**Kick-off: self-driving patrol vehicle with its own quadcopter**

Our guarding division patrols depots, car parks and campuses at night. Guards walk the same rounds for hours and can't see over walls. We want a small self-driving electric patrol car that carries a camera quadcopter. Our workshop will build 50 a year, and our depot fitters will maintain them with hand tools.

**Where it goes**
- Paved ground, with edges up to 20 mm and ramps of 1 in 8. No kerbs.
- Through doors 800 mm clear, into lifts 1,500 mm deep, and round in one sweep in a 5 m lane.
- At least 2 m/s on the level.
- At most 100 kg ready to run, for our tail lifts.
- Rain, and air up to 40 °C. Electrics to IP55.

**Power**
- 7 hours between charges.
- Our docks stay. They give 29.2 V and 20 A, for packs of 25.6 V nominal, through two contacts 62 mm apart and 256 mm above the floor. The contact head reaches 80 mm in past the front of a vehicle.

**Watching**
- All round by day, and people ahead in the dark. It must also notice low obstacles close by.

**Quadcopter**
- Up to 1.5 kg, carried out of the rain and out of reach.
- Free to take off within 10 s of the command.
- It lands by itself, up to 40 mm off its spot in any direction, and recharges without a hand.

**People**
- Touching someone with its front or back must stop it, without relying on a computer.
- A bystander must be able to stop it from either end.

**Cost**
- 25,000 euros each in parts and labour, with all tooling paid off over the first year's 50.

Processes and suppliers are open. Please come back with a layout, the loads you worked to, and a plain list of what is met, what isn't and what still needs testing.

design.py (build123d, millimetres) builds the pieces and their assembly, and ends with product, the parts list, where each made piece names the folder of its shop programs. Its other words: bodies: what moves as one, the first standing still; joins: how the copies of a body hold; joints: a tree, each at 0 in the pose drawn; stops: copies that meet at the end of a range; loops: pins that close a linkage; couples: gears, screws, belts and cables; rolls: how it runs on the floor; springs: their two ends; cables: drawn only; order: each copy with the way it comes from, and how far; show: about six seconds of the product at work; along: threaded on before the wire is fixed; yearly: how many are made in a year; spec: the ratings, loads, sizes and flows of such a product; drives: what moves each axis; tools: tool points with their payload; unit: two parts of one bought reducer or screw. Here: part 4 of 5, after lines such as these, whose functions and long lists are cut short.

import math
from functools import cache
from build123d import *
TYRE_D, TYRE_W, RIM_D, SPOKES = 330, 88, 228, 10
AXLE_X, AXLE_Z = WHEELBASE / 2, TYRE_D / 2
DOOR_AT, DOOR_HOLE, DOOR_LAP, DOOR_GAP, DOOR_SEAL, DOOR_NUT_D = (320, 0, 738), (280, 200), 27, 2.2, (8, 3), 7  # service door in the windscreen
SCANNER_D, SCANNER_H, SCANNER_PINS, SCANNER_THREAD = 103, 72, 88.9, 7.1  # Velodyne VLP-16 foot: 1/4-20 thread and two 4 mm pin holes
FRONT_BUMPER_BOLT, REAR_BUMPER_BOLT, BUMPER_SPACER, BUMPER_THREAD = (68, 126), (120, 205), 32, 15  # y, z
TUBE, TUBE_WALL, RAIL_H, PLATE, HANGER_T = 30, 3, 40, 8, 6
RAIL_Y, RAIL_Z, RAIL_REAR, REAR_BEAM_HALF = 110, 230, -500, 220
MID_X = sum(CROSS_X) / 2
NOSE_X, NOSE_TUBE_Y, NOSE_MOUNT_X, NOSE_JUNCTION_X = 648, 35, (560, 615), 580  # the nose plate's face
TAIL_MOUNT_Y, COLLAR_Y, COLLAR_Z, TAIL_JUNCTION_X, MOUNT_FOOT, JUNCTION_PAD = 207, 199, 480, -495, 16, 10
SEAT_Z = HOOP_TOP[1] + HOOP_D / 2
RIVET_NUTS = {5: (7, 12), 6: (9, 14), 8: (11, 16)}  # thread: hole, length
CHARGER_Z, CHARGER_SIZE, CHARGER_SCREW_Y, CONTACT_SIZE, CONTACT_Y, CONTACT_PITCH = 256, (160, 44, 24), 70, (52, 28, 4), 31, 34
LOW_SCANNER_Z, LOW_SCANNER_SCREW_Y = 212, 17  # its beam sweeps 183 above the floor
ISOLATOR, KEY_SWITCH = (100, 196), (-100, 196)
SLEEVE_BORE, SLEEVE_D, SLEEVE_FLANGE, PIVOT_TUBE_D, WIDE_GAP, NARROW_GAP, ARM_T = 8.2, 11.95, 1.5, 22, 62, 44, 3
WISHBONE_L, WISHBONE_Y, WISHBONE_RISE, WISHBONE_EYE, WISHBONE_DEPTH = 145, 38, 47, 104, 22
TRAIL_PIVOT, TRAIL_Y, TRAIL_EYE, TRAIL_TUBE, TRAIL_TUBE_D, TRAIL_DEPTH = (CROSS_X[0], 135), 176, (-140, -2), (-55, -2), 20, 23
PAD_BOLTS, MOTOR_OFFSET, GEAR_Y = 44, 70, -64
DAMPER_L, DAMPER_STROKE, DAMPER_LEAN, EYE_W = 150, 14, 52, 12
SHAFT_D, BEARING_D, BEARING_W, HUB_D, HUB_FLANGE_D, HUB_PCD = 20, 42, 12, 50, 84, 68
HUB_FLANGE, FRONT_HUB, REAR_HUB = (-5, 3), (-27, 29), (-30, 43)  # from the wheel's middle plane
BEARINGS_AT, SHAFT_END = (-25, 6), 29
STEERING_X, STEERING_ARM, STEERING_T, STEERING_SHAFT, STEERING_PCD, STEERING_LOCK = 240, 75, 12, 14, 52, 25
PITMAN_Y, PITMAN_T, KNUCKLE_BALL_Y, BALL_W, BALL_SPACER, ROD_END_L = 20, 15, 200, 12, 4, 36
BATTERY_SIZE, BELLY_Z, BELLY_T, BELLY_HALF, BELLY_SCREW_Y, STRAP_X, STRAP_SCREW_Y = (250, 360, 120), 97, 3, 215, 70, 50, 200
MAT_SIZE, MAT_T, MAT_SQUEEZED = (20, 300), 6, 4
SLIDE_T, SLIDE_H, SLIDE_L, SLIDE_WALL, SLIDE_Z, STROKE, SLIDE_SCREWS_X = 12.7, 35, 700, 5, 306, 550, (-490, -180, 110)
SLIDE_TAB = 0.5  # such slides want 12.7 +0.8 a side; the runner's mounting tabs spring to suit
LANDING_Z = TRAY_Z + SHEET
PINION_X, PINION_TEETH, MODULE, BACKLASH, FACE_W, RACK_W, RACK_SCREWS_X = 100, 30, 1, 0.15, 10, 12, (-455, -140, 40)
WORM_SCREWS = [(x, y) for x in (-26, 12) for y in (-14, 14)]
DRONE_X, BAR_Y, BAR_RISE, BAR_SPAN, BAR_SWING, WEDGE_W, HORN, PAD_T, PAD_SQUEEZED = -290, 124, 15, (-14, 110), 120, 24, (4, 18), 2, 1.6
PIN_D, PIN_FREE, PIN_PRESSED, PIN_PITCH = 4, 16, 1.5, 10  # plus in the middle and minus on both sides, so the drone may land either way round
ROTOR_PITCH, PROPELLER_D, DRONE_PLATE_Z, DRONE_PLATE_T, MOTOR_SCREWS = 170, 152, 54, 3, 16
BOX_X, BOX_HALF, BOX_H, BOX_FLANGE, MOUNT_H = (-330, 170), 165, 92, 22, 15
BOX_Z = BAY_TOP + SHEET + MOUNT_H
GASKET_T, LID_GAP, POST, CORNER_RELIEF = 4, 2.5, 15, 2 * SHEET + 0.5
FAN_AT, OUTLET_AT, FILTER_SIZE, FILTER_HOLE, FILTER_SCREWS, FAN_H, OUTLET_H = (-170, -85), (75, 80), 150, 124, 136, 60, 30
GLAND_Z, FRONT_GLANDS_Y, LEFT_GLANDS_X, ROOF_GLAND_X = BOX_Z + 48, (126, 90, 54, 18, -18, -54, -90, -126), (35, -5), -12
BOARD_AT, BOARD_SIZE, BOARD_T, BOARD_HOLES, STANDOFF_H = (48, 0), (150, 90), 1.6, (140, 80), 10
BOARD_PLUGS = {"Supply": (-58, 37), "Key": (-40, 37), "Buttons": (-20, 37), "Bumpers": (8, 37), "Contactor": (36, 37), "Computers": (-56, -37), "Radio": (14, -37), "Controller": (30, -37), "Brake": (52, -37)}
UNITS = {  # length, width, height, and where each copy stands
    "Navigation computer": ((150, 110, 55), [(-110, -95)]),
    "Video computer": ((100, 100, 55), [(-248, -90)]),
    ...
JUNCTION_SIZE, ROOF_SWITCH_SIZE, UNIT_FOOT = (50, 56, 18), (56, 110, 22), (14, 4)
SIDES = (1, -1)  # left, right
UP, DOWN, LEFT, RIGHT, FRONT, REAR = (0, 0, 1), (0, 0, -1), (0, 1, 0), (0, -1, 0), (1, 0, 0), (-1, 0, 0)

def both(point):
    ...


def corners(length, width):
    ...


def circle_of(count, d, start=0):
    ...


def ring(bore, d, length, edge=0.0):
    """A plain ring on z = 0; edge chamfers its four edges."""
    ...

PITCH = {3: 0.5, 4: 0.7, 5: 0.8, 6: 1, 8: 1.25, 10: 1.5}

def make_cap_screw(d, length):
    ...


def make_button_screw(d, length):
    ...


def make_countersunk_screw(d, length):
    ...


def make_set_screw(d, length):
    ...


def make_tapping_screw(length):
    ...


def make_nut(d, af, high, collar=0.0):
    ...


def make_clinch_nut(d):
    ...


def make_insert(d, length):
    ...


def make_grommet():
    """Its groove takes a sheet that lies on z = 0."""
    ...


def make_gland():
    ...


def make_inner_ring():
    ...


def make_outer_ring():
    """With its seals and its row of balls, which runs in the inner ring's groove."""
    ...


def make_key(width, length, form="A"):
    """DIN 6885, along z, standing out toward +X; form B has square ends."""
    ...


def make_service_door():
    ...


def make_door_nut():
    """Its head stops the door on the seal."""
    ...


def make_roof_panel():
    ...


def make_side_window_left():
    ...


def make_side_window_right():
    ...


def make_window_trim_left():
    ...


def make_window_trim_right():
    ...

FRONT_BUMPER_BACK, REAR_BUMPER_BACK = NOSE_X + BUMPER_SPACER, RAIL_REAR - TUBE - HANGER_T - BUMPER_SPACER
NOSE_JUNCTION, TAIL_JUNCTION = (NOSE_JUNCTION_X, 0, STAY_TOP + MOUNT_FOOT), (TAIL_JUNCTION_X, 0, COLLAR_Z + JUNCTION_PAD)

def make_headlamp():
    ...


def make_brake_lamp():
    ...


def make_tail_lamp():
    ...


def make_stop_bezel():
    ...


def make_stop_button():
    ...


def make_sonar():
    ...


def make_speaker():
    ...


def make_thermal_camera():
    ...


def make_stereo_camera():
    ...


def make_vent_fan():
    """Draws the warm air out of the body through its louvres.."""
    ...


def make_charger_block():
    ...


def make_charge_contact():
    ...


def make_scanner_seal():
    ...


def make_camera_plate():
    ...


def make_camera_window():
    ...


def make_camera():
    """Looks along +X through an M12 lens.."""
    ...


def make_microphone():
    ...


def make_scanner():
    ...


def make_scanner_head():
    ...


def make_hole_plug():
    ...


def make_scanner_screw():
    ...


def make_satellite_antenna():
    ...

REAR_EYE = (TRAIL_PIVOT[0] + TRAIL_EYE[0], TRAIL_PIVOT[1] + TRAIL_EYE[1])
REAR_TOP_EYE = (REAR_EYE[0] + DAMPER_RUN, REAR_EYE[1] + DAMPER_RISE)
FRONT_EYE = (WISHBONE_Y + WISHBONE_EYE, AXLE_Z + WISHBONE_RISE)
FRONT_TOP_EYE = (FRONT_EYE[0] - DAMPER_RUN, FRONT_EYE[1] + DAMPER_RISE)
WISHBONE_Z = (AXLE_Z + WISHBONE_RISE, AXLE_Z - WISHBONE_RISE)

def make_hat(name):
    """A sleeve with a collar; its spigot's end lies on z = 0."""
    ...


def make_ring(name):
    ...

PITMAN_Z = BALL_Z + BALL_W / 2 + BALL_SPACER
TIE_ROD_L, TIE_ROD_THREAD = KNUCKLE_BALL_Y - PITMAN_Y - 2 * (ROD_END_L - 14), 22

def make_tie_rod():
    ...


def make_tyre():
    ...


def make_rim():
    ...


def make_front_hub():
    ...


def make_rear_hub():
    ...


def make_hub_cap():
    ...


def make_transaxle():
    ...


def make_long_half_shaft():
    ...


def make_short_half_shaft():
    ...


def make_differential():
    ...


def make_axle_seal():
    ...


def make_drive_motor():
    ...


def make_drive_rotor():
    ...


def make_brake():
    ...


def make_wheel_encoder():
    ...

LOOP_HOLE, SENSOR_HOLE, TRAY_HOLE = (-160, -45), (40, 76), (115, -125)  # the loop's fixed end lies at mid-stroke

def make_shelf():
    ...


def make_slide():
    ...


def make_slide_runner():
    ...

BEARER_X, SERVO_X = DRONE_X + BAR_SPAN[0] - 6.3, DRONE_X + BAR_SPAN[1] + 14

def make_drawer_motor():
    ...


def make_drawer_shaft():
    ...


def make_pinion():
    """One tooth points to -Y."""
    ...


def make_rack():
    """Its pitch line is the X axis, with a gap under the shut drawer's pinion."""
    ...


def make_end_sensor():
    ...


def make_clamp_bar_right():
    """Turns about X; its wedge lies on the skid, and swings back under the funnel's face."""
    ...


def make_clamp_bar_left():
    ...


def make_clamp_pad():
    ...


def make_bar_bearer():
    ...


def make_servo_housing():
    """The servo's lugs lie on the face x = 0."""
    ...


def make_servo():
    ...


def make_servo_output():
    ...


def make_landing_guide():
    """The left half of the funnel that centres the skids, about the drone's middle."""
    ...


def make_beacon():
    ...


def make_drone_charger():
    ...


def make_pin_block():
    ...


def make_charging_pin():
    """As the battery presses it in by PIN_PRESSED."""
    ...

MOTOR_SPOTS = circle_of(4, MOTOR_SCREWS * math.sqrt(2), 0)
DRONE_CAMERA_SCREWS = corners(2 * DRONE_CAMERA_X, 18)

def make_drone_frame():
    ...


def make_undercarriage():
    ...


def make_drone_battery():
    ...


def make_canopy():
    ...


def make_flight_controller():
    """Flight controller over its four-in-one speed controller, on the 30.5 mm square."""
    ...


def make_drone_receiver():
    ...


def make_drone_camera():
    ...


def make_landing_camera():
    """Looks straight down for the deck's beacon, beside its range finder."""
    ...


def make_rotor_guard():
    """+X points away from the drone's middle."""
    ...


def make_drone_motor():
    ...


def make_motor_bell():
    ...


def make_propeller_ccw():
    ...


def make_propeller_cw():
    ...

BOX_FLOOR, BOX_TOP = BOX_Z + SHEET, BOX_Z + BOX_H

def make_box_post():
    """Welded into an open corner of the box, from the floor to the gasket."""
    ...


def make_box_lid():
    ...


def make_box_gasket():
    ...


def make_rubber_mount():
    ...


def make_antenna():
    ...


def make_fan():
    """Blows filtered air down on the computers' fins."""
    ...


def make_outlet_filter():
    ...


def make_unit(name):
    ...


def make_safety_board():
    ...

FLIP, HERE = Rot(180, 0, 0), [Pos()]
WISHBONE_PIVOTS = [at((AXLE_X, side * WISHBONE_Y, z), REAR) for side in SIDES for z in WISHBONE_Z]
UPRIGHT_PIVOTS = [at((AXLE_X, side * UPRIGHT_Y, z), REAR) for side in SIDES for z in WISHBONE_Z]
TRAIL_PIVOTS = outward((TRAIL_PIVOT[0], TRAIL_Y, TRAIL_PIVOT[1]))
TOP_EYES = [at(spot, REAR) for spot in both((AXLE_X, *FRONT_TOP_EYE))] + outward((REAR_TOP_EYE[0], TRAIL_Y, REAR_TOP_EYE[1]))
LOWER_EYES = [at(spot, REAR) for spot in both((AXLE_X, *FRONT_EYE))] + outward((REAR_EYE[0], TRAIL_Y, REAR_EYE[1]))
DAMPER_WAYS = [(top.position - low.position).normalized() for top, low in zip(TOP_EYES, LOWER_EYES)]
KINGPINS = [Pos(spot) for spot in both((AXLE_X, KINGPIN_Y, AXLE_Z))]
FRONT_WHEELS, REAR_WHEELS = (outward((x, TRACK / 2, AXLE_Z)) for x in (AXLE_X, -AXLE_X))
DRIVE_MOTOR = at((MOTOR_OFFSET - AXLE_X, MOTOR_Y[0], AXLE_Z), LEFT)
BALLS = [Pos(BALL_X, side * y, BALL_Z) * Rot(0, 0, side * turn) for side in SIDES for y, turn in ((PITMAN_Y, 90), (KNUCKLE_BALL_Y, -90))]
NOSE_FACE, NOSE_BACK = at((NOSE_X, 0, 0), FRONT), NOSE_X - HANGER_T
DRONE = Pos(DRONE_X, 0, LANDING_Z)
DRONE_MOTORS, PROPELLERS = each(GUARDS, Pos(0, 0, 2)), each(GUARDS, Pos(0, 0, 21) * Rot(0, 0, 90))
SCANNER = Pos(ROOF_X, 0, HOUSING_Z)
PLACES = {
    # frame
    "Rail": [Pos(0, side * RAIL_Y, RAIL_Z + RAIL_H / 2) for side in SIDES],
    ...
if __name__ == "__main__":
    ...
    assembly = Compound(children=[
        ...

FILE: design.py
        *[place * make_cap_screw(8, 25) for place in PLACES["Ball screw"]],  # Ball screw
        *[place * make_ring("Ball spacer") for place in PLACES["Ball spacer"]],  # Ball spacer
        *[place * make_tie_rod() for place in PLACES["Tie rod"]],  # Tie rod
        *[place * make_nut(8, 13, 4) for place in PLACES["Tie rod nut"]],  # Tie rod nut
        *[place * make_tyre() for place in PLACES["Tyre"]],  # Tyre
        *[place * make_rim() for place in PLACES["Rim"]],  # Rim
        *[place * make_cap_screw(6, 16) for place in PLACES["Wheel screw"]],  # Wheel screw
        *[place * make_front_hub() for place in PLACES["Front hub"]],  # Front hub
        *[place * make_inner_ring() for place in PLACES["Hub bearing inner"]],  # Hub bearing inner
        *[place * make_outer_ring() for place in PLACES["Hub bearing outer"]],  # Hub bearing outer
        *[place * make_ring("Wheel spacer") for place in PLACES["Wheel spacer"]],  # Wheel spacer
        *[place * make_ring("Bearing spacer") for place in PLACES["Bearing spacer"]],  # Bearing spacer
        *[place * ring(17, 30, 3) for place in PLACES["Spindle washer"]],  # Spindle washer
        *[place * make_nut(16, 24, 10.5, 5.5) for place in PLACES["Spindle nut"]],  # Spindle nut
        *[place * make_hub_cap() for place in PLACES["Hub cap"]],  # Hub cap
        *[place * make_rear_hub() for place in PLACES["Rear hub"]],  # Rear hub
        *[place * make_key(6, 40) for place in PLACES["Hub key"]],  # Hub key
        *[place * ring(8.4, 23, 4) for place in PLACES["Hub washer"]],  # Hub washer
        *[place * make_cap_screw(8, 20) for place in PLACES["Hub screw"]],  # Hub screw
        PLACES["Transaxle"][0] * make_transaxle(),  # Transaxle-1
        PLACES["Long half shaft"][0] * make_long_half_shaft(),  # Long half shaft-1
        PLACES["Short half shaft"][0] * make_short_half_shaft(),  # Short half shaft-1
        PLACES["Differential"][0] * make_differential(),  # Differential-1
        *[place * make_inner_ring() for place in PLACES["Axle bearing inner"]],  # Axle bearing inner
        *[place * make_outer_ring() for place in PLACES["Axle bearing outer"]],  # Axle bearing outer
        *[place * make_axle_seal() for place in PLACES["Axle seal"]],  # Axle seal
        *[place * make_wheel_encoder() for place in PLACES["Wheel encoder"]],  # Wheel encoder
        PLACES["Drive motor"][0] * make_drive_motor(),  # Drive motor-1
        PLACES["Drive rotor"][0] * make_drive_rotor(),  # Drive rotor-1
        PLACES["Brake"][0] * make_brake(),  # Brake-1
        *[place * make_cap_screw(8, 20) for place in PLACES["Pad bolt"]],  # Pad bolt
        *[place * make_button_screw(5, 12) for place in PLACES["Bay screw"]],  # Bay screw
        *[place * make_clinch_nut(4) for place in PLACES["Bay nut"]],  # Bay nut
        PLACES["Shelf"][0] * make_shelf(),  # Shelf-1
        *[place * make_button_screw(4, 8) for place in PLACES["Shelf screw"]],  # Shelf screw
        *[place * make_grommet() for place in PLACES["Grommet"]],  # Grommet
        *[place * make_slide() for place in PLACES["Slide"]],  # Slide
        *[place * make_slide_runner() for place in PLACES["Slide runner"]],  # Slide runner
        *[place * make_cap_screw(4, 6) for place in PLACES["Slide screw"]],  # Slide screw
        *[place * make_button_screw(4, 6) for place in PLACES["Runner screw"]],  # Runner screw
        PLACES["Drawer motor"][0] * make_drawer_motor(),  # Drawer motor-1
        PLACES["Drawer shaft"][0] * make_drawer_shaft(),  # Drawer shaft-1
        *[place * make_button_screw(4, 8) for place in PLACES["Drawer motor screw"]],  # Drawer motor screw
        PLACES["Pinion"][0] * make_pinion(),  # Pinion-1
        PLACES["Pinion screw"][0] * make_set_screw(4, 6),  # Pinion screw-1

        PLACES["Rack"][0] * make_rack(),  # Rack-1
        *[place * make_button_screw(4, 16) for place in PLACES["Rack screw"]],  # Rack screw
        *[place * make_end_sensor() for place in PLACES["End sensor"]],  # End sensor
        *[place * make_button_screw(4, 16) for place in PLACES["End sensor screw"]],  # End sensor screw
        *[place * make_insert(4, 8) for place in PLACES["Bracket insert"]],  # Bracket insert
        *[place * make_button_screw(4, 10) for place in PLACES["Bracket screw"]],  # Bracket screw
        PLACES["Clamp bar left"][0] * make_clamp_bar_left(),  # Clamp bar left-1
        PLACES["Clamp bar right"][0] * make_clamp_bar_right(),  # Clamp bar right-1
        *[place * make_clamp_pad() for place in PLACES["Clamp pad"]],  # Clamp pad
        *[place * make_bar_bearer() for place in PLACES["Bar bearer"]],  # Bar bearer
        *[place * make_servo_housing() for place in PLACES["Servo housing"]],  # Servo housing
        *[place * make_servo() for place in PLACES["Servo"]],  # Servo
        *[place * make_servo_output() for place in PLACES["Servo output"]],  # Servo output
        *[place * make_tapping_screw(9.5) for place in PLACES["Servo screw"]],  # Servo screw
        PLACES["Pin block"][0] * make_pin_block(),  # Pin block-1
        *[place * make_charging_pin() for place in PLACES["Charging pin"]],  # Charging pin
        *[place * make_landing_guide() for place in PLACES["Landing guide"]],  # Landing guide
        PLACES["Beacon"][0] * make_beacon(),  # Beacon-1
        *[place * make_button_screw(4, 12) for place in PLACES["Beacon screw"]],  # Beacon screw
        *[place * make_tapping_screw(9.5) for place in PLACES["Deck screw"]],  # Deck screw
        *[place * make_clinch_nut(4) for place in PLACES["Deck nut"]],  # Deck nut
        PLACES["Drone charger"][0] * make_drone_charger(),  # Drone charger-1
        *[place * make_button_screw(4, 12) for place in PLACES["Charger screw"]],  # Charger screw
        PLACES["Drone frame"][0] * make_drone_frame(),  # Drone frame-1
        PLACES["Undercarriage"][0] * make_undercarriage(),  # Undercarriage-1
        PLACES["Drone battery"][0] * make_drone_battery(),  # Drone battery-1
        PLACES["Flight controller"][0] * make_flight_controller(),  # Flight controller-1
        PLACES["Canopy"][0] * make_canopy(),  # Canopy-1
        *[place * make_tapping_screw(13) for place in PLACES["Canopy screw"]],  # Canopy screw
        PLACES["Drone receiver"][0] * make_drone_receiver(),  # Drone receiver-1
        PLACES["Drone camera"][0] * make_drone_camera(),  # Drone camera-1
        PLACES["Landing camera"][0] * make_landing_camera(),  # Landing camera-1
        *[place * make_button_screw(3, 8) for place in PLACES["Drone camera screw"]],  # Drone camera screw
        *[place * make_rotor_guard() for place in PLACES["Rotor guard"]],  # Rotor guard
        *[place * make_drone_motor() for place in PLACES["Drone motor"]],  # Drone motor
        *[place * make_motor_bell() for place in PLACES["Motor bell"]],  # Motor bell
        *[place * make_button_screw(3, 8) for place in PLACES["Drone motor screw"]],  # Drone motor screw
        *[place * make_propeller_cw() for place in PLACES["Propeller cw"]],  # Propeller cw
        *[place * make_propeller_ccw() for place in PLACES["Propeller ccw"]],  # Propeller ccw
        *[place * make_nut(5, 8, 4.7, 1.5) for place in PLACES["Propeller nut"]],  # Propeller nut
        *[place * make_rubber_mount() for place in PLACES["Rubber mount"]],  # Rubber mount
        *[place * make_clinch_nut(5) for place in PLACES["Mount nut"]],  # Mount nut
        *[place * make_button_screw(5, 8) for place in PLACES["Mount screw"]],  # Mount screw
        PLACES["Navigation computer"][0] * make_unit("Navigation computer"),  # Navigation computer-1
        PLACES["Video computer"][0] * make_unit("Video computer"),  # Video computer-1
        PLACES["Drive controller"][0] * make_unit("Drive controller"),  # Drive controller-1
        *[place * make_unit("Motor driver") for place in PLACES["Motor driver"]],  # Motor driver
        PLACES["Converter 19 V"][0] * make_unit("Converter 19 V"),  # Converter 19 V-1
        PLACES["Converter 12 V"][0] * make_unit("Converter 12 V"),  # Converter 12 V-1
        PLACES["Converter 5 V"][0] * make_unit("Converter 5 V"),  # Converter 5 V-1
        PLACES["Contactor"][0] * make_unit("Contactor"),  # Contactor-1
        PLACES["Fuse block"][0] * make_unit("Fuse block"),  # Fuse block-1
        PLACES["Charge diode"][0] * make_unit("Charge diode"),  # Charge diode-1
        PLACES["Modem"][0] * make_unit("Modem"),  # Modem-1
        PLACES["Ethernet switch"][0] * make_unit("Ethernet switch"),  # Ethernet switch-1
        PLACES["Inertial unit"][0] * make_unit("Inertial unit"),  # Inertial unit-1
        PLACES["Drone radio"][0] * make_unit("Drone radio"),  # Drone radio-1
        *[place * make_clinch_nut(4) for place in PLACES["Unit nut"]],  # Unit nut
        *[place * make_button_screw(4, 10) for place in PLACES["Unit screw"]],  # Unit screw
        *[place * ring(3, 4.2, STANDOFF_H) for place in PLACES["Standoff"]],  # Standoff
        PLACES["Safety board"][0] * make_safety_board(),  # Safety board-1
        *[place * make_button_screw(3, 8) for place in PLACES["Board screw"]],  # Board screw
        *[place * make_gland() for place in PLACES["Gland"]],  # Gland
        *[place * make_nut(16, 24, 8) for place in PLACES["Gland nut"]],  # Gland nut
        *[place * make_box_post() for place in PLACES["Box post"]],  # Box post
        PLACES["Box gasket"][0] * make_box_gasket(),  # Box gasket-1
        *[place * ring(4.3, 8, LID_GAP) for place in PLACES["Lid spacer"]],  # Lid spacer
        PLACES["Box lid"][0] * make_box_lid(),  # Box lid-1
        *[place * make_clinch_nut(4) for place in PLACES["Lid nut"]],  # Lid nut
        *[place * make_button_screw(4, 10) for place in PLACES["Lid screw"]],  # Lid screw
        *[place * make_antenna() for place in PLACES["Antenna"]],  # Antenna
        *[place * make_clinch_nut(5) for place in PLACES["Antenna nut"]],  # Antenna nut
        PLACES["Satellite antenna"][0] * make_satellite_antenna(),  # Satellite antenna-1
        PLACES["Fan"][0] * make_fan(),  # Fan-1
        PLACES["Outlet filter"][0] * make_outlet_filter(),  # Outlet filter-1
        *[place * make_button_screw(4, 8) for place in PLACES["Fan screw"]],  # Fan screw
        PLACES["Roof panel"][0] * make_roof_panel(),  # Roof panel-1
        PLACES["Service door"][0] * make_service_door(),  # Service door-1
        *[place * make_door_nut() for place in PLACES["Door nut"]],  # Door nut
        *[place * make_button_screw(4, 16) for place in PLACES["Door screw"]],  # Door screw
        PLACES["Side window left"][0] * make_side_window_left(),  # Side window left-1
        PLACES["Side window right"][0] * make_side_window_right(),  # Side window right-1
        PLACES["Window trim left"][0] * make_window_trim_left(),  # Window trim left-1
        PLACES["Window trim right"][0] * make_window_trim_right(),  # Window trim right-1
        *[place * make_insert(6, 10) for place in PLACES["Mount insert"]],  # Mount insert
        *[place * make_cap_screw(6, 12) for place in PLACES["Body screw"]],  # Body screw
        *[place * make_headlamp() for place in PLACES["Headlamp"]],  # Headlamp
        *[place * make_brake_lamp() for place in PLACES["Brake lamp"]],  # Brake lamp
        *[place * make_tail_lamp() for place in PLACES["Tail lamp"]],  # Tail lamp
        *[place * make_stop_bezel() for place in PLACES["Stop bezel"]],  # Stop bezel
        *[place * make_stop_button() for place in PLACES["Stop button"]],  # Stop button
        *[place * ring(22, 30, 5) for place in PLACES["Stop button ring"]],  # Stop button ring
        *[place * make_sonar() for place in PLACES["Sonar"]],  # Sonar
        *[place * make_speaker() for place in PLACES["Speaker"]],  # Speaker
        PLACES["Thermal camera"][0] * make_thermal_camera(),  # Thermal camera-1
        PLACES["Stereo camera"][0] * make_stereo_camera(),  # Stereo camera-1
        *[place * make_sonar() for place in PLACES["Rear sonar"]],  # Rear sonar
        *[place * make_vent_fan() for place in PLACES["Vent fan"]],  # Vent fan
        PLACES["Charger block"][0] * make_charger_block(),  # Charger block-1
        *[place * make_charge_contact() for place in PLACES["Charge contact"]],  # Charge contact
        *[place * make_countersunk_screw(4, 40) for place in PLACES["Contact screw"]],  # Contact screw
        *[place * make_hat("Contact sleeve") for place in PLACES["Contact sleeve"]],  # Contact sleeve
        *[place * make_nut(4, 7, 3.2) for place in PLACES["Contact nut"]],  # Contact nut
        *[place * make_nut(4, 7, 3.2) for place in PLACES["Terminal nut"]],  # Terminal nut
        *[place * make_button_screw(4, 30) for place in PLACES["Block screw"]],  # Block screw
        *[place * make_cap_screw(5, 16) for place in PLACES["Housing screw"]],  # Housing screw
        *[place * make_hole_plug() for place in PLACES["Hole plug"]],  # Hole plug
        *[place * make_camera_plate() for place in PLACES["Camera plate"]],  # Camera plate
        *[place * make_camera_window() for place in PLACES["Camera window"]],  # Camera window
        *[place * make_camera() for place in PLACES["Camera"]],  # Camera
        *[place * make_tapping_screw(13) for place in PLACES["Camera screw"]],  # Camera screw
        *[place * make_microphone() for place in PLACES["Microphone"]],  # Microphone
        PLACES["Scanner"][0] * make_scanner(),  # Scanner-1
        PLACES["Scanner head"][0] * make_scanner_head(),  # Scanner head-1
        PLACES["Scanner seal"][0] * make_scanner_seal(),  # Scanner seal-1
        PLACES["Scanner washer"][0] * ring(6.4, 12, 1.6),  # Scanner washer-1
        PLACES["Scanner screw"][0] * make_scanner_screw(),  # Scanner screw-1
    ])


# ---------------------------------------------------------------- product


def every(*names):
    return [f"{name}-{k + 1}" for name in names for k in range(len(PLACES.get(name, HERE)))]


def share(k, parts, *names):
    """Share k, from 0, of each piece's copies when they are dealt into equal parts."""
    return [copy for copies in map(every, names) for copy in copies[k * len(copies) // parts : (k + 1) * len(copies) // parts]]


def one(name, k=0):
    return every(name)[k]


def made(material, finish, *names):
    return {name: {"folder": name.lower().replace(" ", "_"), "material": material, "finish": finish} for name in names}


def standard(size, *names):
    return {name: {"bought": size, **({"finish": "zinc flake steel"} if size.startswith("ISO") else {})} for name in names}


def bought(name, finish, grams, *threads, material=None):
    return {"bought": name, "finish": finish, "grams": grams, **({"material": material} if material else {}), **({"threads": sum(threads, [])} if threads else {})}


def tapped(d, starts, way, depth, pitch=None, male=False):
    return [{"male": male, "d": d, "pitch": pitch or PITCH[d], "from": list(Vector(*start)), "to": list(Vector(*start) + Vector(way) * depth)} for start in starts]


def stud(d, start, way, length, pitch=None):
    return tapped(d, [start], way, length, pitch, male=True)


ALUMINIUM, SHEET_ALUMINIUM, STEEL = "aluminium 6061-T6", "aluminium 5052-H32", "mild steel S235"
BLACK, GLASS_BLUE, LIGHT_BLUE, POWDER = "black paint", "#46586a paint", "#4fb0e6 paint", "dark grey paint"
TRANSAXLE = "transaxle: 20:1 gearbox with differential, brushless motor 24 V 500 W 3000 rpm, brake 4 N m, wheel encoders"
STEERING_DRIVE = "sealed planetary geared motor 24 V 60 W 2000 rpm, 100:1, with absolute encoder"
DRAWER_DRIVE = "sealed worm geared motor 24 V 15 W, 50:1, 60 rpm, with encoder"
DAMPER, ROD_END, WHEEL = "oil damper 150 x 28, threaded body", "rod end M8 female, sealed", "wheel 13 inch: cast rim with pneumatic tyre"
SLIDE, SERVO = "stainless ball slide 12.7 x 35 x 700, stroke 550, with release lever", "waterproof CAN servo 5 V 2 N m with horn and position feedback"
LASER_SCANNER, OUTRUNNER = "laser scanner with its own motor, 16 channels, 12 V 8 W", "brushless outrunner motor 2806 1300 KV 14.8 V 350 W"
BUMPER = "foam safety bumper {} on its aluminium rail, two normally closed contacts"
UNIT_NAMES = {  # as sold, grams
    "Navigation computer": ("fanless computer 19 V 45 W", 900),
    "Video computer": ("fanless video computer 19 V 30 W", 550),
    "Drive controller": ("brushless motor controller 24 V 50 A, CAN, with brake output and torque-off input", 380),
    "Motor driver": ("DC motor driver 24 V 10 A, CAN", 70),
    "Converter 19 V": ("fused DC converter 24 V to 19 V 6 A", 200),
    "Converter 12 V": ("fused DC converter 24 V to 12 V 8 A", 200),
    "Converter 5 V": ("fused DC converter 24 V to 5 V 8 A", 200),
    "Contactor": ("contactor 24 V 100 A with mirror contact, coil 4 W", 190),
    "Fuse block": ("electronic fuse block, two inlets, 15 A, 15 A and 3 A, reset over CAN", 70),
    "Charge diode": ("ideal diode module 40 V 30 A with fuse 25 A", 60),
    "Modem": ("4G and Wi-Fi modem with satellite receiver 12 V 5 W", 150),
    "Ethernet switch": ("Ethernet switch, 8 ports, 12 V 4 W", 140),
    "Inertial unit": ("inertial unit, USB, 5 V 0.5 W", 40),
    "Drone radio": ("drone radio link with enable input 12 V 3 W", 50),
}
ORIGIN = (0, 0, 0)

# Every screw that goes into metal without a lock nut is set with medium thread lock.
# Fans, switches, the low scanner and spring pins are one piece each, without their moving parts; gears inside bought units have
# no teeth; seals, mats and pads are drawn free, into what squeezes them
PIECES = {
    **made("ASA", BLACK, "Side panel left", "Side panel right", "Tail panel", "Nose panel", "Roof panel", "Service door", "Drawer front"),
    **made("ASA", GLASS_BLUE, "Rear window", "Side window left", "Side window right"),
    **made("ASA", LIGHT_BLUE, "Belt trim"),  # the strap that joins the rear window to the sides
    **made("PA12", BLACK, "Roof housing", "Headlamp pod left", "Headlamp pod right"),
    **made("PA12", "dark grey plastic", "Front mount left", "Front mount right", "Rear mount left", "Rear mount right", "Nose mount", "Tail mount", "Drawer bracket"),
    **made("PA12", "dark grey plastic", "Clamp bar left", "Clamp bar right", "Bar bearer", "Servo housing", "Pin block", "Landing guide", "Undercarriage", "Canopy", "Rotor guard"),
    **made("resin", "#c8203c plastic", "Brake lens left", "Brake lens right"),
    **made("ABS", "black plastic", "Stop bezel", "Charger block"),
    **made("acrylic", "#1c2026 plastic", "Camera window"),  # smoked
    **made("acrylic", "#dcdce0 plastic", "Camera plate"),
    **made("rubber EPDM", "black rubber", "Clamp pad"),
    **made("foam", "black rubber", "Box gasket", "Scanner seal", "Battery mat"),  # closed-cell EPDM
    **made("copper", "tin", "Charge contact"),
    **made("brass C360", "brass", "Contact sleeve"),
    **made("FR4", "green", "Safety board"),
    **made(ALUMINIUM, POWDER, "Rail", "Rear beam", "Cross tube", "Sill", "Spine", "Hanger", "Bulkhead", "Steering plate", "Hoop foot", "Scanner seat"),
    **made(ALUMINIUM, POWDER, "Nose tube", "Nose stay", "Nose plate", "Bumper lug"),
    **made("aluminium 6061-T4", POWDER, "Hoop"),
    **made(ALUMINIUM, "aluminium", "Upright", "Knuckle", "Front hub", "Rear hub", "Hub cap", "Bumper spacer", "Spring collar", "Drone frame"),
    **made(SHEET_ALUMINIUM, "aluminium", "Shelf", "Tray"),
    **made(SHEET_ALUMINIUM, BLACK, "Belly tray", "Battery strap", "Bay", "Control box", "Box lid"),
    **made(ALUMINIUM, BLACK, "Box post"),
    **made("structural steel S355", "zinc steel", "Steering arm"),
    **made(STEEL, POWDER, "Wishbone", "Trailing arm", "Trailing tube", "Pivot tube"),
    **made("stainless steel 303", "stainless steel", "Long sleeve", "Short sleeve", "Long spacer", "Short spacer", "Kingpin", "Tie rod", "Wheel spacer", "Bearing spacer", "Steering stop", "Ball spacer"),
    **made("alloy steel 42CrMo4", "blackened steel", "Spindle"),
    **made("spring steel", "blackened steel", "Spring"),
    **standard("ISO4762 M8x90", "Bulkhead bolt"),
    **standard("ISO4762 M8x85", "Hanger bolt"),
    **standard("ISO4762 M8x65", "Channel bolt"),
    **standard("ISO4762 M8x50", "Bumper bolt"),
    **standard("ISO4762 M8x40", "Steering stop screw"),
    **standard("ISO4762 M8x25", "Hoop bolt", "Ball screw"),
    **standard("ISO4762 M8x20", "Pad bolt", "Hub screw"),
    **standard("ISO4762 M6x16", "Belly screw", "Wheel screw"),
    **standard("ISO4762 M6x12", "Body screw"),
    **standard("ISO4762 M5x16", "Steering motor screw", "Housing screw"),
    **standard("ISO4762 M5x12", "Steering screw"),
    **standard("ISO7380 M5x12", "Bay screw"),
    **standard("ISO7380 M5x8", "Strap screw", "Mount screw"),
    **standard("ISO7380 M4x30", "Block screw"),
    **standard("ISO7380 M4x16", "End sensor screw", "Rack screw", "Door screw"),
    **standard("ISO7380 M4x12", "Switch screw", "Junction screw", "Charger screw", "Beacon screw", "Low scanner screw"),
    **standard("ISO7380 M4x10", "Lid screw", "Bracket screw", "Unit screw", "Roof switch screw"),
    **standard("ISO7380 M4x8", "Shelf screw", "Drawer motor screw", "Fan screw"),
    **standard("ISO7380 M4x6", "Runner screw"),
    **standard("ISO4762 M4x6", "Slide screw"),
    **standard("ISO7380 M3x8", "Drone motor screw", "Drone camera screw", "Board screw"),
    **standard("ISO10642 M4x40", "Contact screw"),
    **standard("ISO4026 M4x6", "Pinion screw"),
    **standard("ISO4026 M6x10", "Kingpin screw"),
    **standard("TAPPING 2.9x13", "Canopy screw", "Camera screw"),
    **standard("TAPPING 2.9x9.5", "Servo screw", "Deck screw"),
    **standard("ISO7040 M8", "Bulkhead nut", "Hanger nut", "Channel nut"),
    **standard("ISO7040 M5", "Propeller nut"),
    **standard("ISO4035 M16x1.5", "Gland nut"),
    **standard("ISO4035 M8", "Tie rod nut"),
    **standard("ISO4032 M4", "Contact nut", "Terminal nut"),
    **standard("ISO7089 M16", "Spindle washer"),
    **standard("ISO7089 M6", "Scanner washer"),
    **standard("CLINCH M5", "Strap nut", "Mount nut", "Antenna nut"),
    **standard("CLINCH M4", "Bay nut", "Deck nut", "Lid nut", "Unit nut"),
    **standard("STANDOFF M3x10", "Standoff"),
    **standard("INSERT M6x10", "Mount insert"),
    **standard("INSERT M4x8", "Bracket insert", "Junction insert"),
    **standard("GLAND M16", "Gland"),
    **standard("BEARING 6004", "Hub bearing inner", "Hub bearing outer"),
    **{f"{use} rivet nut": bought(f"flush rivet nut M{d}", "zinc steel", d - 3, tapped(d, [ORIGIN], DOWN, RIVET_NUTS[d][1]), material="steel") for use, d in (("Bay", 5), ("Belly", 6), ("Hoop", 8))},
    **{f"{use} bush": bought("flanged bush 12 x 16 x 14, oiled sintered bronze", "bronze", 10, material="sintered bronze") for use in ("Arm", "Upright", "Kingpin")},
    "Steering key": bought("parallel key DIN 6885 B 5 x 5 x 14", "steel", 3, material="steel"),
    "Hub key": bought("parallel key DIN 6885 A 6 x 6 x 40", "steel", 11, material="steel"),
    "Steering washer": bought("large washer 5.3 x 20 x 1.5", "zinc steel", 3, material="steel"),
    "Hub washer": bought("hardened washer DIN 6340 8.4 x 23 x 4", "zinc steel", 11, material="steel"),
    "Spindle nut": bought("low nylon-insert nut DIN 985 M16", "zinc steel", 34, tapped(16, [ORIGIN], UP, 16, 2), material="steel"),
    "Door nut": bought("large-flange rivet nut M4 for plastics", "stainless steel", 3, tapped(4, [(0, 0, DOOR_GAP - 0.1)], DOWN, 14), material="stainless steel 304"),
    "Scanner screw": bought("button head screw 1/4-20 x 1/2", "stainless steel", 4, stud(6.35, ORIGIN, DOWN, 12.7, 1.27), material="steel"),
    "Lid spacer": bought("spacer 4.3 x 8 x 2.5", "aluminium", 0.3, material="aluminium"),
    "Hole plug": bought("ribbed hole plug 10", "black rubber", 1, material="rubber"),
    "Grommet": bought("grommet for a 20 hole in 2 mm sheet", "black rubber", 2, material="rubber"),
    "Damper": bought(DAMPER, "blackened steel", 130, stud(24, (0, 0, 112), UP, 26, 1.5)),
    "Damper rod": bought(DAMPER, "chrome", 70),
    "Rod end": bought(ROD_END, "zinc steel", 34, tapped(8, [(ROD_END_L, 0, 0)], REAR, 18)),
    "Rod end ball": bought(ROD_END, "chrome", 10),
    "Steering motor": bought(STEERING_DRIVE, "blackened steel", 1350, tapped(5, circle_of(4, STEERING_PCD, 45), UP, 12)),
    "Steering shaft": bought(STEERING_DRIVE, "steel", 150, tapped(5, [(0, 0, PITMAN_Z + 0.5 - RAIL_Z)], UP, 14)),
    "Tyre": bought(WHEEL, "#5c6068 rubber", 1150, material="rubber"),
    "Rim": bought(WHEEL, "#c4c8d0 paint", 900, tapped(6, [(x, y, HUB_FLANGE[1]) for x, y in circle_of(SPOKES // 2, HUB_PCD)], UP, 10), material="aluminium"),
    "Transaxle": bought(TRANSAXLE, "aluminium", 1900, tapped(8, [(x, y, TRAIL_PIVOT[1] - TRAIL_DEPTH + ARM_T - AXLE_Z) for x, y in corners(PAD_BOLTS, 2 * TRAIL_Y)], UP, 20)),
    "Long half shaft": bought(TRANSAXLE, "steel", 910, tapped(8, [(0, 0, SHAFT_END)], DOWN, 22)),
    "Short half shaft": bought(TRANSAXLE, "steel", 600, tapped(8, [(0, 0, SHAFT_END)], DOWN, 22)),
    "Differential": bought(TRANSAXLE, "steel", 1000),
    "Axle bearing inner": bought(TRANSAXLE, "steel", 20),
    "Axle bearing outer": bought(TRANSAXLE, "steel", 48),
    "Axle seal": bought(TRANSAXLE, "black rubber", 12, material="rubber NBR"),
    "Wheel encoder": bought(TRANSAXLE, "black plastic", 30),
    "Drive motor": bought(TRANSAXLE, "black paint", 1700),
    "Drive rotor": bought(TRANSAXLE, "steel", 900),
    "Brake": bought(TRANSAXLE, "zinc steel", 550),
    "Battery": bought("sealed lithium iron phosphate battery 25.6 V 60 Ah with protection board and thermistor", "black plastic", 15000),
    "Isolator": bought("sealed battery isolator switch 100 A with removable key", "#c0281e plastic", 120),
    "Main fuse": bought("sealed fuse holder with fuse 60 A", "black plastic", 60),
    "Junction": bought("sealed junction block with plugs and CAN-switched outputs, 24 V 10 A", "black plastic", 80),
    "Roof switch": bought("sealed Ethernet switch, 6 ports that pass on 12 V, 3 W", "black plastic", 140),
    "Fan": bought("filter fan IP55, 60 m3/h, 12 V 6 W", "dark grey plastic", 380, tapped(4, corners(FILTER_SCREWS, FILTER_SCREWS), UP, 8)),
    "Outlet filter": bought("louvred outlet filter IP55", "dark grey plastic", 130, tapped(4, corners(FILTER_SCREWS, FILTER_SCREWS), UP, 8)),
    "Vent fan": bought("waterproof louvred fan, 50 m3/h, 12 V 3 W", "black plastic", 85),
    "Beacon": bought("sealed infrared landing beacon 24 V 1 W", "#3a1418 plastic", 25),
    "Drone charger": bought("sealed charger for four lithium cells, 24 V to 16.8 V 2 A, fused", "black plastic", 80),
    "Slide": bought(SLIDE, "stainless steel", 420, tapped(4, [(x, 0, k * 6) for x in SLIDE_SCREWS_X for k in SIDES], LEFT, SLIDE_WALL)),
    "Slide runner": bought(SLIDE, "stainless steel", 330, tapped(4, [(x + 15, SLIDE_T + SLIDE_TAB, 0) for x in SLIDE_SCREWS_X], RIGHT, 6)),
    "Drawer motor": bought(DRAWER_DRIVE, "zinc steel", 340, tapped(4, WORM_SCREWS, DOWN, 8)),
    "Drawer shaft": bought(DRAWER_DRIVE, "steel", 30),
    "Pinion": bought("spur gear module 1, 30 teeth, bore 8", "stainless steel", 65, tapped(4, [(4, 0, FACE_W + 3.5)], FRONT, 6), material="stainless steel 303"),
    "Rack": bought("rack module 1, 12 x 10 x 590", "stainless steel", 500, material="stainless steel 304"),
    "End sensor": bought("factor 1 inductive sensor 24 V, range 4", "#e0a818 plastic", 12),
    "Servo": bought(SERVO, "black plastic", 58),
    "Servo output": bought(SERVO, "brass", 4),
    "Charging pin": bought(f"spring contact pin {PIN_D} x {PIN_FREE}, stroke 3, 3 A", "gold", 1, material="brass"),
    "Drone battery": bought("hard-case lithium battery 14.8 V 2.2 Ah with charging pads, protection board and thermistor", "#2a3c5c plastic", 210),
    "Flight controller": bought("coated flight controller with radio and 4 x 30 A speed controller, 14.8 V", "green plastic", 32),
    "Drone receiver": bought("satellite receiver 5 V 0.3 W", "black plastic", 16),
    "Drone camera": bought("day and night camera pair 5 V 2 W", "black plastic", 45, tapped(3, [(0, y) for _, y in DRONE_CAMERA_SCREWS[:2]], DOWN, 7)),
    "Landing camera": bought("infrared precision landing camera with laser range finder 5 V 1 W", "black plastic", 22, tapped(3, [(0, y) for _, y in DRONE_CAMERA_SCREWS[:2]], DOWN, 7)),
    "Drone motor": bought(OUTRUNNER, "copper", 28, tapped(3, MOTOR_SPOTS, UP, 4.5)),
    "Motor bell": bought(OUTRUNNER, "blackened steel", 20, stud(5, (0, 0, 24), UP, 9)),
    "Propeller cw": bought("propeller 6 x 4 inch, clockwise", "light grey plastic", 5, material="PA6"),
    "Propeller ccw": bought("propeller 6 x 4 inch, counter-clockwise", "light grey plastic", 5, material="PA6"),
    "Rubber mount": bought("rubber mount 20 x 15, M5 stud and M5 thread", "black rubber", 14, stud(5, ORIGIN, DOWN, 6), tapped(5, [(0, 0, MOUNT_H)], DOWN, 8)),
    **{name: bought(sold, "blackened steel", grams) for name, (sold, grams) in UNIT_NAMES.items()},
    "Antenna": bought("stud antenna for 4G and Wi-Fi", "black plastic", 20, stud(5, ORIGIN, DOWN, 8)),
    "Satellite antenna": bought("self-adhesive satellite antenna", "black plastic", 45),
    "Hatch seal": bought("hollow door seal", "black rubber", 40, material="rubber EPDM"),
    "Roof seal": bought("self-adhesive closed-cell foam seal 11 x 4.5", "black rubber", 8, material="foam"),
    "Door seal": bought("self-adhesive closed-cell foam seal 8 x 3", "black rubber", 5, material="foam"),
    **{f"Window trim {hand}": bought("self-adhesive body moulding 14 x 3, cut from the roll", "#4fb0e6 plastic", 75, material="PVC") for hand in ("left", "right")},
    "Screen trim": bought("self-adhesive body moulding 14 x 3, cut from the roll", "#4fb0e6 plastic", 15, material="PVC"),
    "Rear bumper strip": bought(BUMPER.format("710 x 99 x 49"), "black rubber", 960, tapped(8, both((REAR_BUMPER_BACK, *REAR_BUMPER_BOLT)), REAR, BUMPER_THREAD)),
    "Front bumper strip": bought(BUMPER.format("710 x 60 x 53"), "black rubber", 800, tapped(8, both((FRONT_BUMPER_BACK, *FRONT_BUMPER_BOLT)), FRONT, BUMPER_THREAD)),
    "Headlamp": bought("LED lamp 12 V 3 W", "chrome", 55),
    "Brake lamp": bought("red LED lamp 12 V 0.5 W", "#c8203c plastic", 6),
    "Tail lamp": bought("red LED lamp 12 V 1 W", "#c8203c plastic", 35),
    "Stop button": bought("emergency stop switch 22 mm, two normally closed contacts, 24 V 3 A", "#c0281e plastic", 55, stud(22, ORIGIN, DOWN, 14, 1)),
    "Stop button ring": bought("locking ring M22 x 1", "black plastic", 2, tapped(22, [ORIGIN], UP, 5, 1)),
    "Key switch": bought("key switch 22 mm, spring return, 24 V 3 A", "chrome", 60, stud(22, ORIGIN, DOWN, 14, 1)),
    "Key switch ring": bought("locking ring M22 x 1", "black plastic", 2, tapped(22, [ORIGIN], UP, 5, 1)),
    "Sonar": bought("ultrasonic sensor 12 V 0.3 W", "white plastic", 18),
    "Rear sonar": bought("ultrasonic sensor 12 V 0.3 W", "black plastic", 18),
    "Low scanner": bought("sealed 2D laser scanner, 10 m, Ethernet, 12 V 4 W", "#2c3036 plastic", 130, tapped(4, [(side * LOW_SCANNER_SCREW_Y, 0) for side in SIDES], UP, 8)),
    "Stereo camera": bought("sealed stereo depth camera, Ethernet, 12 V 3 W", "blackened steel", 130),
    "Speaker": bought("waterproof speaker with amplifier 12 V 10 W", "dark grey plastic", 110),
    "Thermal camera": bought("thermal camera, Ethernet, 12 V 1.5 W with germanium window", "blackened steel", 120),
    "Camera": bought("Ethernet camera 5 MP with microphone input 12 V 1.5 W, M12 lens", "black plastic", 35),
    "Microphone": bought("waterproof microphone", "black plastic", 3),
    "Scanner": bought(LASER_SCANNER, "#8c9ca4 paint", 430, tapped(6.35, [ORIGIN], UP, SCANNER_THREAD, 1.27)),
    "Scanner head": bought(LASER_SCANNER, "#2c4c54 plastic", 400),
}
PIECES["Tie rod"]["threads"] = stud(8, ORIGIN, UP, TIE_ROD_THREAD) + stud(8, (0, 0, TIE_ROD_L), DOWN, TIE_ROD_THREAD)

HANDS = ("left", "right")
CORNERS = [f"{end} {hand}" for end in ("front", "rear") for hand in HANDS]
WISHBONES = [f"{level} wishbone {hand}" for hand in HANDS for level in ("upper", "lower")]
ROTOR_NAMES = [f"rotor {corner}" for corner in CORNERS]
PROPELLER_COPIES = [one("Propeller cw"), *every("Propeller ccw"), one("Propeller cw", 1)]


def channel_pivot(k):
    return share(k, 8, "Channel bolt", "Channel nut") + (share(k - 4, 4, "Short spacer") if k > 3 else [one("Short sleeve", k)])


BODIES = {
    "frame": [],
    "trailing frame": every("Trailing arm", "Trailing tube", "Transaxle", "Axle bearing outer", "Axle seal", "Wheel encoder", "Drive motor", "Brake", "Pad bolt") + share(2, 3, "Pivot tube", "Arm bush") + channel_pivot(6) + channel_pivot(7),
    "drive rotor": every("Drive rotor"),
    "steering arm": every("Steering shaft", "Steering key", "Steering arm", "Steering washer", "Steering screw") + every("Rod end ball", "Ball screw", "Ball spacer")[::2],
    "drawer": every("Tray", "Slide runner", "Runner screw", "Drawer motor", "Drawer motor screw", "Drawer bracket", "Bracket insert", "Bracket screw", "Drawer front")
    + every("Bar bearer", "Servo housing", "Servo", "Servo screw", "Pin block", "Charging pin", "Landing guide", "Deck screw", "Deck nut", "Drone charger", "Charger screw", "Beacon", "Beacon screw")
    + share(2, 3, "Junction", "Junction screw", "Grommet"),
    "pinion": every("Drawer shaft", "Pinion", "Pinion screw"),
    "drone": every("Drone frame", "Undercarriage", "Drone battery", "Flight controller", "Canopy", "Canopy screw", "Drone receiver", "Drone camera", "Landing camera", "Drone camera screw", "Rotor guard", "Drone motor", "Drone motor screw"),
    "scanner": every("Scanner head"),
}
for k, name in enumerate(WISHBONES):
    BODIES[name] = [one("Wishbone", k), *share(k, 6, "Pivot tube", "Arm bush"), *channel_pivot(k), *([] if k % 2 else channel_pivot(4 + k // 2))]
for k, corner in enumerate(CORNERS):
    BODIES[f"damper rod {corner}"] = share(k, 4, "Damper rod", "Spring")
    BODIES[f"damper {corner}"] = share(k, 4, "Damper", "Spring collar")
    BODIES[f"wheel {corner}"] = share(k, 4, "Tyre", "Rim", "Wheel screw")
    BODIES[f"rotor {corner}"] = [PROPELLER_COPIES[k], *share(k, 4, "Motor bell", "Propeller nut")]
for k, hand in enumerate(HANDS):
    BODIES[f"upright {hand}"] = share(k, 2, "Upright", "Upright bush", "Kingpin bush")
    BODIES[f"knuckle {hand}"] = share(k, 2, "Knuckle", "Kingpin", "Kingpin screw", "Spindle", "Wheel spacer", "Bearing spacer", "Hub bearing inner", "Spindle washer", "Spindle nut") + share(2 * k + 1, 4, "Rod end ball", "Ball screw", "Ball spacer")
    BODIES[f"tie rod {hand}"] = share(k, 2, "Tie rod", "Tie rod nut", "Rod end")
    BODIES[f"wheel front {hand}"] += share(k, 2, "Front hub", "Hub bearing outer", "Hub cap")
    BODIES[f"wheel rear {hand}"] += share(k, 2, "Rear hub", "Hub key", "Hub washer", "Hub screw", "Axle bearing inner") + (every("Short half shaft", "Differential") if k else every("Long half shaft"))
    BODIES[f"clamp {hand}"] = [one(f"Clamp bar {hand}"), *share(k, 2, "Clamp pad", "Servo output")]


def joined(how, copies, hosts):
    """Deals the copies out evenly to their hosts."""
    return [[copy, hosts[k * len(hosts) // len(copies)], how] for k, copy in enumerate(copies)]


def joined_to_all(how, copies, hosts):
    return [[copy, host, how] for copy in copies for host in hosts]


def paired(name):
    return every(*(f"{name} {hand}" for hand in HANDS))


SIDE_PANELS = paired("Side panel")
JOINS = [
    *joined_to_all("weld", every("Rail"), every("Cross tube", "Rear beam", "Steering plate") + [one("Bulkhead", 1)]),
    *joined_to_all("weld", every("Sill"), every("Cross tube")),
    *joined_to_all("weld", every("Spine"), every("Bulkhead")),
    *joined("weld", every("Hanger"), [one("Cross tube")]),
    *joined("weld", every("Steering plate"), [one("Bulkhead", 1)]),
    *joined_to_all("weld", every("Nose tube", "Nose stay"), [one("Bulkhead"), one("Nose plate")]),
    *joined("weld", every("Bumper lug"), every("Rear beam")),
    *joined("weld", every("Hoop foot", "Scanner seat"), every("Hoop")),
    *joined("weld", every("Pivot tube"), every("Wishbone", "Trailing arm")),
    *joined("weld", every("Trailing arm"), every("Trailing tube")),
    *joined("weld", every("Box post"), every("Control box")),
    *joined("crimp", every("Bay rivet nut"), every("Rail")),
    *joined("crimp", every("Belly rivet nut"), every("Cross tube")),
    *joined("crimp", every("Hoop rivet nut"), every("Sill")),
    *joined("crimp", every("Door nut"), every("Roof panel")),
    *joined("press", every("Strap nut"), every("Belly tray")),
    *joined("press", every("Bay nut"), every("Bay")),
    *joined("press", every("Mount nut"), every("Shelf")),
    *joined("press", every("Deck nut"), every("Tray")),
    *joined("press", every("Lid nut", "Unit nut", "Standoff"), every("Control box")),
    *joined("press", every("Antenna nut"), every("Box lid")),
    *joined("press", every("Arm bush"), every("Pivot tube")),
    *joined("press", every("Upright bush"), every("Upright")),
    *joined("press", every("Kingpin bush"), every("Upright")),
    *joined("press", every("Spindle"), every("Knuckle")),
    *joined("press", every("Hub bearing outer"), every("Front hub")),
    *joined("press", every("Hub cap"), every("Front hub")),
    *joined("press", every("Mount insert")[:4], paired("Front mount") + paired("Rear mount")),  # set hot
    *joined("press", every("Mount insert")[4:], every("Nose mount", "Tail mount")),
    *joined("press", every("Junction insert"), every("Nose mount", "Tail mount")),
    *joined("press", every("Bracket insert"), every("Drawer bracket")),  # set hot
    *joined("snap", every("Grommet"), every("Bay", "Bay", "Tray")),
    *joined("press", every("Hole plug"), every("Roof housing")),
    *joined_to_all("glue", SIDE_PANELS, every("Tail panel", "Nose panel", "Belt trim")),
    *joined("glue", every("Tail panel", "Belt trim"), every("Rear window")),
    *joined("glue", every("Nose panel", "Screen trim", "Door seal"), every("Roof panel")),
    *joined("glue", paired("Side window"), every("Roof panel")),
    *joined_to_all("glue", every("Roof seal"), every("Roof panel", "Rear window")),
    *(join for name in ("Side window", "Window trim", "Front mount", "Rear mount", "Headlamp pod", "Brake lens") for join in joined("glue", paired(name), SIDE_PANELS)),
    *joined("glue", every("Brake lamp"), SIDE_PANELS),
    *joined("glue", every("Sonar")[2:], SIDE_PANELS),
    *joined("glue", every("Headlamp"), paired("Headlamp pod")),
    *joined("glue", every("Speaker", "Thermal camera", "Stereo camera", "Vent fan", "Nose mount") + share(0, 2, "Sonar", "Stop bezel"), every("Nose panel")),
    *joined("glue", every("Tail lamp", "Hatch seal", "Rear sonar", "Tail mount") + share(1, 2, "Stop bezel"), every("Tail panel")),
    *joined("glue", every("Camera plate", "Camera window", "Microphone"), every("Roof housing")),
    *joined("glue", every("Drawer front"), every("Drawer bracket")),
    *joined("glue", every("Clamp pad"), paired("Clamp bar")),
    *joined("glue", every("Servo output"), paired("Clamp bar")),  # only the horn, which pulls off the servo's spline
    *joined("glue", every("Charging pin"), every("Pin block")),
    *joined("glue", every("Battery mat"), every("Belly tray")),
    *joined("glue", every("Satellite antenna"), every("Box lid")),
    *joined("glue", every("Flight controller"), every("Drone frame")),  # on foam tape
    *joined("glue", every("Drone receiver"), every("Canopy")),
]


def travel(pivot, eye, top):
    """How far an arm swings down and up within its damper's stroke."""
    arm, base = math.dist(pivot, eye), math.dist(pivot, top)
    angle = lambda length: math.degrees(math.acos((arm**2 + base**2 - length**2) / (2 * arm * base)))
    return [round(angle(DAMPER_L) - angle(DAMPER_L + change), 2) for change in (DAMPER_STROKE, -DAMPER_STROKE)]


def joint(name, kind, carrier, place, axis, span=None, moves=None, **more):
    return {"name": name, "type": kind, "on": carrier, "moves": moves or name, "at": list(place.position), "axis": list(axis), **({"range": list(span)} if span else {}), **more}


def loop(a, b, place, axis, **more):
    return {"between": [a, b], "at": list(place.position), "axis": list(axis), **more}


FRONT_TRAVEL, REAR_TRAVEL = travel((WISHBONE_Y, WISHBONE_Z[0]), FRONT_EYE, FRONT_TOP_EYE), travel(TRAIL_PIVOT, REAR_EYE, REAR_TOP_EYE)
LAUNCH = {"drawer": STROKE, "clamp left": BAR_SWING, "clamp right": BAR_SWING}  # after a landing, the drawer shuts only once the pins find the drone's battery
JOINTS = [
    joint("rear suspension", "hinge", "frame", TRAIL_PIVOTS[0], LEFT, REAR_TRAVEL, "trailing frame"),
    joint("drive rotor", "hinge", "trailing frame", DRIVE_MOTOR, LEFT),
    joint("steering", "hinge", "frame", PLACES["Steering arm"][0], DOWN, (-STEERING_LOCK, STEERING_LOCK), "steering arm"),
    joint("drawer", "slide", "frame", Pos(0, 0, SLIDE_Z), REAR, (0, STROKE)),
    joint("pinion", "hinge", "drawer", PLACES["Pinion"][0], UP),
    joint("take-off", "slide", "drawer", DRONE, UP, (0, 600), "drone", lifts_off=True, comes_out=True, holds_by="load", after=LAUNCH),  # the drone flies free
    joint("scanner", "hinge", "frame", SCANNER, UP),  # the head turns behind a fixed window
]
LOOPS = []
for k, (hand, side) in enumerate(zip(HANDS, SIDES)):
    along = (side, 0, 0)
    JOINTS += [
        joint(f"suspension {hand}", "hinge", "frame", WISHBONE_PIVOTS[2 * k], along, FRONT_TRAVEL, f"upper wishbone {hand}"),
        joint(f"lower wishbone {hand}", "hinge", "frame", WISHBONE_PIVOTS[2 * k + 1], along),
        joint(f"upright {hand}", "hinge", f"upper wishbone {hand}", UPRIGHT_PIVOTS[2 * k], along),
        joint(f"kingpin {hand}", "hinge", f"upright {hand}", KINGPINS[k], UP, moves=f"knuckle {hand}"),
        joint(f"tie rod {hand}", "ball", "steering arm", BALLS[2 * k], UP),
        joint(f"wheel front {hand}", "hinge", f"knuckle {hand}", FRONT_WHEELS[k], LEFT),
        joint(f"wheel rear {hand}", "hinge", "trailing frame", REAR_WHEELS[k], LEFT),
        joint(f"clamp {hand}", "hinge", "drawer", PLACES[f"Clamp bar {hand}"][0], (-side, 0, 0), (0, BAR_SWING)),
    ]
    LOOPS += [loop(f"lower wishbone {hand}", f"upright {hand}", UPRIGHT_PIVOTS[2 * k + 1], along), loop(f"tie rod {hand}", f"knuckle {hand}", BALLS[2 * k + 1], UP, type="ball")]
for k, (corner, arm) in enumerate(zip(CORNERS, (*WISHBONES[::2], "trailing frame", "trailing frame"))):
    across = FRONT if k < 2 else LEFT
    JOINTS += [
        joint(f"damper rod {corner}", "hinge", arm, LOWER_EYES[k], across),
        joint(f"damper {corner}", "slide", f"damper rod {corner}", LOWER_EYES[k], DAMPER_WAYS[k], (-DAMPER_STROKE, DAMPER_STROKE)),
        joint(f"rotor {corner}", "hinge", "drone", DRONE_MOTORS[k], UP if k in (1, 2) else DOWN),
    ]
    LOOPS.append(loop(f"damper {corner}", "frame", TOP_EYES[k], across))

STOPS_MET = [
    *({"joint": f"damper {corner}", "at": end, "between": share(k, 4, "Damper", "Damper rod")} for k, corner in enumerate(CORNERS) for end in (-DAMPER_STROKE, DAMPER_STROKE)),
    *({"joint": "drawer", "at": end, "between": share(0, 2, "Slide runner", "Slide")} for end in (0, STROKE)),
]

DRIVES = [
    {"joint": "wheel rear right", "by": every("Drive motor", "Drive rotor"), "rated": 27, "peak": 54, "speed": 900, "brake": True},  # for both wheels together, through the differential
    {"joint": "steering", "by": every("Steering motor", "Steering shaft"), "rated": 20, "peak": 30, "speed": 45},
    {"joint": "drawer", "by": every("Drawer motor", "Drawer shaft"), "rated": 60, "peak": 90, "speed": 94},
    *({"joint": f"clamp {hand}", "by": share(k, 2, "Servo", "Servo output"), "rated": 2, "peak": 2.5, "speed": 90} for k, hand in enumerate(HANDS)),
    *({"joint": name, "by": share(k, 4, "Drone motor", "Motor bell"), "rated": 0.12, "peak": 0.2, "speed": 90000} for k, name in enumerate(ROTOR_NAMES)),
    {"joint": "scanner", "by": every("Scanner", "Scanner head"), "rated": 0.01, "peak": 0.03, "speed": 7200},
]


def cable(d, finish, *legs):
    """Each leg is a body and corners on it; the corners are rounded."""
    marks = [(body, Vector(*corner)) for body, *corners in legs for corner in corners]
    runs = [b - a for (_, a), (_, b) in zip(marks, marks[1:])]
    mark = lambda body, point, way: [body, [round(v, 2) for v in point], [round(v, 3) for v in way.normalized()]]
    through = [mark(*marks[0], runs[0])]
    for (body, corner), before, after in zip(marks[1:], runs, runs[1:]):
        setback = 3.6 * d * math.tan(math.radians(before.get_angle(after) / 2))
        through += [mark(body, corner - before.normalized() * setback, before), mark(body, corner + after.normalized() * setback, after)]
    return {"d": d, "finish": f"{finish} rubber", "through": [*through, mark(*marks[-1], runs[-1])]}


def lead(d, *corners, body="frame", finish="black"):
    return cable(d, finish, (body, *corners))


def through_gland(k, out=222, dy=0):
    """Into a gland of the front wall and out of it."""
    return [(x, FRONT_GLANDS_Y[k] + dy, GLAND_Z) for x in (BOX_X[1] - 26, out)]


def shifted(point, dx=0, dy=0, dz=0):
    return point[0] + dx, point[1] + dy, point[2] + dz


def over(start, end, z):
    """Up from one terminal, across at height z, and down on another."""
    return [start, (*start[:2], z), (*end[:2], z), end]


def link(d, start, end, z, finish="black"):
    return lead(d, *over(start, end, z), finish=finish)


def socket(name, dx, dy, k=0):
    """On top of a unit in the box."""
    (_, _, high), places = UNITS[name]
    return places[k][0] + dx, places[k][1] + dy, BOX_FLOOR + high


def plug(name, dx=0):
    """On the safety board."""
    return BOARD_AT[0] + BOARD_PLUGS[name][0] + dx, BOARD_AT[1] + BOARD_PLUGS[name][1], BOX_Z + STANDOFF_H + BOARD_T


def rising(point, z):
    return [point, (*point[:2], z)]


def out_left(start, z, k, dx, dz=0):
    """From a socket out through a gland of the left wall, and forward past the box."""
    x = LEFT_GLANDS_X[k] + dx
    return [*rising(start, z), (x, 100, z), (x, 135, GLAND_Z + dz), (x, 214, GLAND_Z + dz), (230, 204, GLAND_Z + dz)]


def loop_cable(d, dy, start, end, z):
    """Comes down from its gland, rolls in a level loop between the bay's floor and the tray, and comes up through the tray to height z."""
    y, tray_y, low, under, turn = LOOP_HOLE[1] + dy, TRAY_HOLE[1] - dy, 237, 281, 170 + dy
    x, tray_x = (hole[0] - d + 2 for hole in (LOOP_HOLE, TRAY_HOLE))  # it bends inside each grommet
    fixed = [*start, (*start[-1][:2], 330), (204, y, 305), (204, y, 250), (-110, y, low), (x, y, low), (x, y, under)]
    return cable(d, "black", ("frame", *fixed), ("drawer", (turn, y, under), (turn, tray_y, under), (tray_x, tray_y, under), (tray_x, tray_y, z), *end))


def on_drone(*corners):
    """From the middle of its frame's underside."""
    return [shifted(corner, DRONE_X, 0, LANDING_Z + DRONE_PLATE_Z) for corner in corners]


# Rails: 25.6 V, 60 A from the battery through main fuse and isolator to the contactor's inlet. From there the fuse block
# feeds the 19 and 12 V converters, the drone's charger and beacon (15 A) and the safety board (3 A); the dock's contacts
# (29.2 V, 20 A) reach it through the charge diode, so they are dead off the dock. Behind the contactor: the drive controller
# (50 A) and, through the fuse block, the two motor drivers and the 5 V converter (15 A). 19 V, 6 A: both computers.
# 12 V, 8 A: scanners, cameras, sonars, lamps, speakers, modem, radio, switches, fans. 5 V, 8 A: servos only.
# 14.8 V, 30 A in the drone, from its own battery. The inertial unit hangs on the navigation computer's USB.
# Drive motor (46 A peak): drive controller, phase cable. Its Hall sensors, brake (0.45 A, through the safety board) and
# wheel encoders: drive controller, axle cable. Steering motor (5 A peak) with encoder: motor driver 1, steering cable.
# Drawer motor (2 A peak) with encoder: motor driver 2, loop under the tray. Servos (2.5 A each, set and read over CAN), the
# drone's charger and the beacon: the deck's junction, the other loop, with cores of 1 mm2 for 5 V, 24 V and minus, and a CAN pair.
# End sensors: motor driver 2; the front one also inhibits the drive controller while the drawer is open.
# Rotors (7 A each): the flight controller's speed controller.
# Both stop channels run through both buttons and both bumpers. Either channel drops contactor and brake, takes the torque
# off the drive controller and ends the radio's permit, without which the drone stops its rotors on the deck, or comes down.
# The board stays dropped until the key switch is turned; after a bumper alone, the operator may back off at a creep.
# Scanner and cameras, with the microphones on the side cameras: roof switch, roof trunk (gigabit and 12 V). Low scanner,
# thermal and stereo cameras: an Ethernet and 12 V lead each. Speakers, headlamps, front and side sonars, vent fans: the
# nose's junction, body trunk. Tail and brake lamps, rear sonars: the tail's junction, which the nose's feeds. Both
# junctions lift off with the body; its four leads to the box are unplugged through the service door.
# Each line is a cable of several cores, drawn to one of the units that they go to; plugs, ties, the drag chain round the
# two loops and the glands' inserts for several leads are left out
NOSE_PLUG, TAIL_PLUG, ROOF_PLUG = NOSE_JUNCTION[2] + JUNCTION_SIZE[2], TAIL_JUNCTION_X + JUNCTION_SIZE[0] / 2, SEAT_Z + PLATE + ROOF_SWITCH_SIZE[2]
BATTERY_PLUG, SERVO_BACK = (MID_X + 88, -BATTERY_SIZE[1] / 2 - 11, BELLY_Z + BELLY_T + MAT_SQUEEZED + BATTERY_SIZE[2] - 16), SERVO_X + 27
ISOLATOR_BACK, DOCK_TERMINAL = (NOSE_BACK - 32, *ISOLATOR), (NOSE_X - 12, CONTACT_Y - CONTACT_PITCH / 2, CHARGER_Z)
CABLES = [
    lead(6, *rising(shifted(BATTERY_PLUG, -8), 254), (214, -150, 254), (214, -150, 305), (288, -64, 305), (288, -64, 256), finish="red"),  # battery to fuse
    lead(6, (312, -64, 256), (312, -64, 375), (470, 60, 375), (555, 90, 280), (555, 90, ISOLATOR[1]), shifted(ISOLATOR_BACK, dy=-10), finish="red"),  # fuse to isolator
    lead(6, shifted(ISOLATOR_BACK, dy=10), (555, 110, ISOLATOR[1]), (545, 110, 300), (460, 90, 400), *through_gland(1, 260)[::-1], (114, 96, 478), finish="red"),  # isolator to contactor
    link(6, socket("Contactor", -12, 12), socket("Drive controller", 30, 30), 516, "red"),
    lead(6, *rising(shifted(BATTERY_PLUG, 8), 242), (244, -140, 242), (244, -140, 330), (244, -54, 430), (244, -54, GLAND_Z), (130, -54, GLAND_Z), (130, 62, 500), (85, 71, 469), (50, 71, 469)),  # battery minus
    cable(9.5, "orange", ("frame", (50, 78, 455), (100, 78, 455), *through_gland(2, 232), (232, 54, 250), (-222, 54, 250)), ("trailing frame", (-222, 30, AXLE_Z), (-268, 30, AXLE_Z))),  # phases
    cable(5, "grey", ("frame", *rising(socket("Drive controller", 30, -30), 518), (112, -90, 518), *through_gland(6, 232, 2.2), (232, -88, 290), (208, -86, 260), (-222, -86, 260)), ("trailing frame", (-222, 2, AXLE_Z), (-268, 2, AXLE_Z))),  # axle cable
